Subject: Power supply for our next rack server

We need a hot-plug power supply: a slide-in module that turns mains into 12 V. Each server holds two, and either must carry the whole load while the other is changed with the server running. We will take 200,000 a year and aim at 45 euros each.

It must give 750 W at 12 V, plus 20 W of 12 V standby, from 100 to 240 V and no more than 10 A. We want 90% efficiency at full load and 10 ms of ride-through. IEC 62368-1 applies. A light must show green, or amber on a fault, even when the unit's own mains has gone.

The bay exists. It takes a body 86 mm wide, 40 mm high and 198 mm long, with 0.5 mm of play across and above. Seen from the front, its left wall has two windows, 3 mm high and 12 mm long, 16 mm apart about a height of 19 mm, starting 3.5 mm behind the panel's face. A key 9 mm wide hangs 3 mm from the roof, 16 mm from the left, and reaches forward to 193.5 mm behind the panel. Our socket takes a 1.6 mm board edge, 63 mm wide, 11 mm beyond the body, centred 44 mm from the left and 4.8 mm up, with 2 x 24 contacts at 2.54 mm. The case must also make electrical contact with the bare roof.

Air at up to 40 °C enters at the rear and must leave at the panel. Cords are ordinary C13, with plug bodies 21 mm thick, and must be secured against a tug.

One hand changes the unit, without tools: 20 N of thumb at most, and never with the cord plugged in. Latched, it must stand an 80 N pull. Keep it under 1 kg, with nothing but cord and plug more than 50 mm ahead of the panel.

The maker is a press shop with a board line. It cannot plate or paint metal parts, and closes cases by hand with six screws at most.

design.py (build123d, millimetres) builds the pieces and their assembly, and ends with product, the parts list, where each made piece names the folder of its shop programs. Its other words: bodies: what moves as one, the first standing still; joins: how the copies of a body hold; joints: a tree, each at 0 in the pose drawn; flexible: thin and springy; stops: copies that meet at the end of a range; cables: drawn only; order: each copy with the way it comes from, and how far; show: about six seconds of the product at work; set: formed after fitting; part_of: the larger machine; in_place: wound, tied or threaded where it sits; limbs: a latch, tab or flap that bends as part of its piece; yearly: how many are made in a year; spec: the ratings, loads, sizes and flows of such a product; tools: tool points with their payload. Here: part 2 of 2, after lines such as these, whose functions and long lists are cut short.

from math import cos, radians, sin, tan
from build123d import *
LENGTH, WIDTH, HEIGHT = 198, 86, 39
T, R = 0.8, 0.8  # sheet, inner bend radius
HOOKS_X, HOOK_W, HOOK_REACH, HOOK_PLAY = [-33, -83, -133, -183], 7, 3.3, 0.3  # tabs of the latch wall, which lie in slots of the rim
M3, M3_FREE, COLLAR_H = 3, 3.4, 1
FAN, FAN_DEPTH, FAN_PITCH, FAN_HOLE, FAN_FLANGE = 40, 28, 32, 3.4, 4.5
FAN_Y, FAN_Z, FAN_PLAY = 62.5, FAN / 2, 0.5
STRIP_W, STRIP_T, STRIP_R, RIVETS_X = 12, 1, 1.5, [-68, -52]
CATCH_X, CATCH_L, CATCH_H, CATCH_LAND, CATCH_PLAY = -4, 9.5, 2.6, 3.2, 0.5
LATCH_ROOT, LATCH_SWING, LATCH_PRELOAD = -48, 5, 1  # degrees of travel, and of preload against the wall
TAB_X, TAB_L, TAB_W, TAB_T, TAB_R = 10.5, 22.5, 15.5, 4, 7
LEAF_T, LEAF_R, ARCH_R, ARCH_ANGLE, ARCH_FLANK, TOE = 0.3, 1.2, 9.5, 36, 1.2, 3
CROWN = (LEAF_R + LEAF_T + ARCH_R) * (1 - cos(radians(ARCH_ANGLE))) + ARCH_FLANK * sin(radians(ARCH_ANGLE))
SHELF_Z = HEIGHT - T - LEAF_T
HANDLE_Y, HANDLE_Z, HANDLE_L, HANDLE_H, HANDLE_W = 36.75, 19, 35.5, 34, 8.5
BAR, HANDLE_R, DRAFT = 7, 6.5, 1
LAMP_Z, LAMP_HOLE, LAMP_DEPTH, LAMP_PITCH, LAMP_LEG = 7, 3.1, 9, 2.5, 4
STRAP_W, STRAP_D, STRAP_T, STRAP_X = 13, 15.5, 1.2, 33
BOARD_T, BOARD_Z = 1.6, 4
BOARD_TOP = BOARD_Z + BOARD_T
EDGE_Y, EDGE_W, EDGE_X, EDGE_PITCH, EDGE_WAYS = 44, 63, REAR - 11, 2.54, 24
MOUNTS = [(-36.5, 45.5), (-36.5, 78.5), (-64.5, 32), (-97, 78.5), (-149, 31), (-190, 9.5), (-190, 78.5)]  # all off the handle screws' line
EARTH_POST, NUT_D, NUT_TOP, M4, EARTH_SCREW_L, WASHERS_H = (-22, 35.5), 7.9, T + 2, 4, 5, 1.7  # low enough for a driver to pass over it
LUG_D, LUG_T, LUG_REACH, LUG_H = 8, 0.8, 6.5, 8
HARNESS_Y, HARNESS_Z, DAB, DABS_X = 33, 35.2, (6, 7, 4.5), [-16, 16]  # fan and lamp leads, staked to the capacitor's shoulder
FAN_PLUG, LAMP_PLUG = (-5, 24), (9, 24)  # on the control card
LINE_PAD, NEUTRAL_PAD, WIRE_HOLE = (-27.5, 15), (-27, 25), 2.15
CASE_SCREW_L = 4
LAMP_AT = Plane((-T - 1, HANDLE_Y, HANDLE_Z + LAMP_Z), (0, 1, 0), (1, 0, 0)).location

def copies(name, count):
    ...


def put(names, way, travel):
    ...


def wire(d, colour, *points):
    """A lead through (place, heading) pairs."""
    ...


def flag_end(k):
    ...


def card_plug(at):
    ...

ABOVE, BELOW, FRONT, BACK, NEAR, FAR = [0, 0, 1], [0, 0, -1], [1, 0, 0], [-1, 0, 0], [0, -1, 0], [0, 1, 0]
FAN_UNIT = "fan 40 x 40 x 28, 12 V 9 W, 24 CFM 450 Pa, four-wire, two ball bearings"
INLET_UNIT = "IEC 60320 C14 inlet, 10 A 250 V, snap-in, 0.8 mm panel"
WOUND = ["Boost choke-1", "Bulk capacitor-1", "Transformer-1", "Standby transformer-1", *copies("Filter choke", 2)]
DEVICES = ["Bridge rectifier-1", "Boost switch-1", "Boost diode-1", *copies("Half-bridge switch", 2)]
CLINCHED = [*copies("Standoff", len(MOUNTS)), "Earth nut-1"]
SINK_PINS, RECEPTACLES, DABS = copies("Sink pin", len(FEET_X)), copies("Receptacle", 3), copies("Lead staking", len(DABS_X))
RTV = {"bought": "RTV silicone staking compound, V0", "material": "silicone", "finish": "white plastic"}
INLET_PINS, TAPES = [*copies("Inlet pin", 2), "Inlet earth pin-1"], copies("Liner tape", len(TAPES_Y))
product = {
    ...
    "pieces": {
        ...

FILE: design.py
        "Boost diode": {"bought": "SiC diode 650 V 8 A, insulated TO-220F, loss 3 W", "material": "epoxy", "finish": "black plastic", "grams": 2},
        "Half-bridge switch": {"bought": "MOSFET 600 V 99 mOhm, insulated TO-220F, loss 2.5 W", "material": "epoxy", "finish": "black plastic", "grams": 2},
        "Filter choke": {"bought": "common-mode ring choke 2 x 3 mH 10 A, 22 x 12", "material": "ferrite", "finish": "copper", "grams": 18},

        "Boost choke": {"bought": "ring choke 460 uH, 220 uH at 14 A peak, 70 turns of 1.0 on a 27 x 14 high-flux core, 30 x 19",
                        "material": "iron powder", "finish": "copper", "grams": 66},
        "Bulk capacitor": {"bought": "electrolytic capacitor 470 uF 450 V, 30 x 45, 105 C", "material": "aluminium", "finish": "black plastic", "grams": 48},
        "Staking": {**RTV, "grams": 1},
        "Choke staking": {**RTV, "grams": 1},
        "Lead staking": {**RTV, "grams": 0.2},
        "Transformer": {"bought": "resonant transformer, wound to order, 30 x 35 x 26, 16:1:1, 127 uH with 17 uH leakage", "material": "ferrite", "finish": "yellow plastic", "grams": 105},
        "Standby transformer": {"bought": "flyback transformer EF20, 12 V 2 A with 15 V bias winding", "material": "ferrite", "finish": "yellow plastic", "grams": 14},
        "Fan frame": {"bought": FAN_UNIT, "material": "PBT-GF30 V0", "finish": "black plastic", "grams": 30},
        "Fan rotor": {"bought": FAN_UNIT, "material": "PBT-GF30 V0", "finish": "black plastic", "grams": 19},
        "Inlet": {"bought": INLET_UNIT, "material": "PA6 V0", "finish": "black plastic", "grams": 7},
        "Inlet pin": {"bought": INLET_UNIT, "material": "brass", "finish": "nickel", "grams": 1.2},
        "Inlet earth pin": {"bought": INLET_UNIT, "material": "brass", "finish": "nickel", "grams": 1.4},
        "Receptacle": {"bought": "insulated flag receptacle 4.8 x 0.8, locking, crimped", "material": "brass", "finish": "tin", "grams": 0.8},
        "Status LED": {"bought": "LED 3", "finish": "green plastic"},  # the two-colour type: green one way round, amber the other
        "Standoff": {"bought": "thin-sheet self-clinching standoff M3 x 4, for sheet from 0.63, hole 5.4", "material": "steel", "finish": "zinc steel", "grams": 0.5,
                     "threads": [{"male": False, "d": M3, "pitch": 0.5, "from": [0, 0, BOARD_Z], "to": [0, 0, 0]}]},
        "Earth nut": {"bought": "self-clinching nut M4, short shank for 0.8 sheet, hole 5.4", "material": "steel", "finish": "zinc steel", "grams": 0.6,
                      "threads": [{"male": False, "d": M4, "pitch": 0.7, "from": [0, 0, NUT_TOP], "to": [0, 0, 0]}]},
        "Earth lug": {"bought": "toothed ring terminal 1 mm2, M4, angled", "material": "copper", "finish": "tin", "grams": 0.8},
        "Earth screw": {"bought": "pan head screw M4 x 5 with captive spring and plain washers, cross recess", "material": "steel", "finish": "zinc steel", "grams": 1.6,
                        "threads": [{"male": True, "d": M4, "pitch": 0.7, "from": [0, 0, 0], "to": [0, 0, WASHERS_H - EARTH_SCREW_L]}]},
        # board, device and case screws have a locking patch
        "Board screw": {"bought": "ISO7045 M3x5"},
        "Device screw": {"bought": "ISO7045 M3x8"},
        "Handle screw": {"bought": "TAPPING 2.9x9.5"},
        "Fan screw": {"bought": "thread-forming fan screw 4 x 10, pan head, cross recess", "material": "steel", "finish": "nickel", "grams": 1.3,
                      "threads": [{"male": True, "d": 4, "pitch": -1.4, "from": [0, 0, 0], "to": [0, 0, -10]}]},
        "Case screw": {"bought": "thin-head countersunk screw M3 x 4, 120 deg, cross recess", "material": "steel", "finish": "zinc steel", "grams": 0.3,
                       "threads": [{"male": True, "d": M3, "pitch": 0.5, "from": [0, 0, -T], "to": [0, 0, -CASE_SCREW_L]}]},
    },
    "bodies": {"case": ["Base-1"], "rotor": ["Fan rotor-1"]},
    "joins": [
        *[[name, "Base-1", "press"] for name in CLINCHED],  # clinched: head and groove lie within the sheet
        ["Cover-1", "Latch spring-1", "stake"],
        ["Release tab-1", "Latch spring-1", "overmould"],
        ["Earthing spring-1", "Cover-1", "weld"],  # two spots
        ["Inlet-1", "Base-1", "snap"],
        *[[flag, pin, "press"] for flag, pin in zip(RECEPTACLES, INLET_PINS)],
        *[[name, "Heat sink-1", "press"] for name in SINK_PINS],
        ["Gap pad-1", "Base-1", "glue"],
        ["Status LED-1", "Handle-1", "glue"],
        *[[name, face, "glue"] for name in TAPES for face in ("Roof liner-1", "Cover-1")],
        ["Staking-1", "Main board-1", "glue"],
        *[[name, "Bulk capacitor-1", "glue"] for name in ("Staking-1", *DABS)],
        *[["Choke staking-1", name, "glue"] for name in ("Main board-1", "Boost choke-1")],
        ["Cord strap-1", "Handle-1", "tie"],
        ["Card header-1", "Control card-1", "solder"],
        ["Primary header-1", "Primary card-1", "solder"],
        *[[name, "Main board-1", "solder"] for name in (*WOUND, *DEVICES, *SINK_PINS, "Sink thermistor-1", "Card header-1", "Primary header-1")],
    ],
    "joints": [{"name": "fan", "type": "hinge", "on": "case", "moves": "rotor", "at": [0, FAN_Y, FAN_Z], "axis": FRONT}],
    "limbs": [{"name": "latch", "of": "Latch spring-1", "box": [[LATCH_ROOT, -5, -12], [TAB_X + TAB_L, 15, 12]],
               "at": [LATCH_ROOT, T + STRIP_T, 0], "axis": ABOVE, "range": [0, LATCH_SWING], "with": ["Release tab-1"]}],
    "stops": [{"joint": "latch", "at": LATCH_SWING, "between": ["latch", "Base-1"]}],
    "cables": [
        # the inlet's leads are long enough to be pushed on outside the panel, before the inlet is snapped in
        wire(2.4, "brown", (flag_end(0), NEAR), ([-25, 8.5, 31], ABOVE), ([-27.5, 15, 31], BELOW), ([*LINE_PAD, BOARD_TOP], BELOW)),
        wire(2.4, "blue", (flag_end(1), FAR), ([-26, 31, 19], ABOVE), ([-27.5, 28, 30], NEAR), ([*NEUTRAL_PAD, BOARD_TOP], BELOW)),
        wire(2.4, "green", (flag_end(2), FAR), ([-22, 34, 26], ABOVE), ([-19, 35, 31], FRONT),
             ([EARTH_POST[0] + LUG_REACH, EARTH_POST[1], NUT_TOP + LUG_H], BELOW)),
        wire(2.4, "black", ([-T - FAN_DEPTH, 45, 31], BACK), ([-44, HARNESS_Y, HARNESS_Z], BACK), ([-132, HARNESS_Y, HARNESS_Z], BACK),
             ([-165, 18, 34], BACK), (card_plug(FAN_PLUG), FAR)),
        *[wire(1, colour, (list((LAMP_AT * Location((leg, 0, -LAMP_LEG))).position), BACK), ([-22, 39 + leg / 2, 26], BACK),
               *[([x, HARNESS_Y - 2.5 + leg / 2, HARNESS_Z + 0.7], BACK) for x in (-60, -132)],
               ([-156, 20 + leg, 30], BACK), (card_plug((LAMP_PLUG[0] - leg, LAMP_PLUG[1])), FAR))
          for colour, leg in (("red", -LAMP_PITCH / 2), ("black", LAMP_PITCH / 2))],
    ],

    "order": [
        {"put": ["Base-1"]},
        put(CLINCHED[:-1], BELOW, 12),
        put(["Earth nut-1"], ABOVE, 10),
        put(["Handle-1"], FRONT, 10),
        put(copies("Handle screw", 2), BACK, 12),
        put(["Status LED-1"], BACK, 10),
        put(["Fan frame-1", "Fan rotor-1"], ABOVE, 45),
        put(copies("Fan screw", 4), FRONT, 14),
        put(["Earth lug-1"], ABOVE, 40),
        put(["Earth screw-1"], ABOVE, 40),
        {"put": ["Liner-1"], "path": [[0, 0, 16], [-7, 0, 0], [0, 0, 30]]},
        put(["Gap pad-1"], ABOVE, 40),
        {"group": "sink", "steps": [{"put": ["Heat sink-1"]}, put(SINK_PINS, BELOW, 10), put(DEVICES, NEAR, 15), put(copies("Device screw", 5), NEAR, 15)]},
        {"group": "card", "steps": [{"put": ["Control card-1"]}, put(["Card header-1"], NEAR, 10)]},
        {"group": "primary", "steps": [{"put": ["Primary card-1"]}, put(["Primary header-1"], FAR, 10)]},
        {"group": "board", "steps": [{"put": ["Main board-1"]}, put(["Sink thermistor-1"], ABOVE, 10), put(["@sink"], ABOVE, 35),
                                     put(["@card"], ABOVE, 35), put(["@primary"], ABOVE, 35), put(WOUND, ABOVE, 35),
                                     {"put": ["Staking-1", "Choke staking-1"], "in_place": "poured"}]},
        {"put": ["@board"], "path": [[0, 0, 15], [-6, 0, 0], [0, 0, 30]]},
        put(copies("Board screw", len(MOUNTS)), ABOVE, 40),
        {"group": "inlet", "steps": [{"put": ["Inlet-1", *INLET_PINS]}, put(RECEPTACLES, BACK, 12)]},
        put(["@inlet"], FRONT, 30),
        put(DABS, ABOVE, 20),
        {"group": "lid", "steps": [{"put": ["Cover-1"]}, put(["Earthing spring-1"], BELOW, 40), put(["Latch spring-1", "Release tab-1"], FAR, 15),
                                   put(TAPES, BELOW, 40), put(["Roof liner-1"], BELOW, 40)]},
        {"put": ["@lid"], "path": [[0, T - HOOK_REACH, 0], [0, 0, 45]]},
        put(["Case screw-1"], ABOVE, 10),
        put(["Case screw-2"], NEAR, 10),
        put(["Case screw-3", "Case screw-4"], FAR, 10),
        put(["Case screw-5"], BACK, 10),
        {"put": ["Cord strap-1"], "in_place": "wound"},
    ],
    "show": [
        {"move": {"latch": LATCH_SWING}, "seconds": 1},
        {"move": {"latch": 0}, "seconds": 0.5},
        {"light": True, "seconds": 1},
        {"move": {"fan": 2160}, "seconds": 3.5, "steady": True},
    ],
    "spec": {
        "size": [STRAP_X + STRAP_D / 2 + STRAP_T - EDGE_X, WIDTH + CATCH_H, SHELF_Z + CROWN + LEAF_T], "grams": 890,
        "volts": 230, "watts": 750,  # 100 to 240 V in, 12 V 62.5 A out
        "mates": [["Inlet-1", "C14"], ["Base-1", "fan 40 seat"]],
        "swap": {"pull": FRONT, "grip": "Handle-1", "release": "latch", "tools": False},
        "air": {"in": BACK, "watts": 74, "rise": 15},
        "live": {"Main board-1": 400, "Primary card-1": 400, "Heat sink-1": 400},  # the main board's rear end and card edge carry only 12 V
        "loads": [{"on": "Handle-1", "newtons": 80, "way": FRONT, "at": [HANDLE_L - BAR, HANDLE_Y, HANDLE_Z]},
                  {"joint": "latch", "newtons": 50}],
    },
}
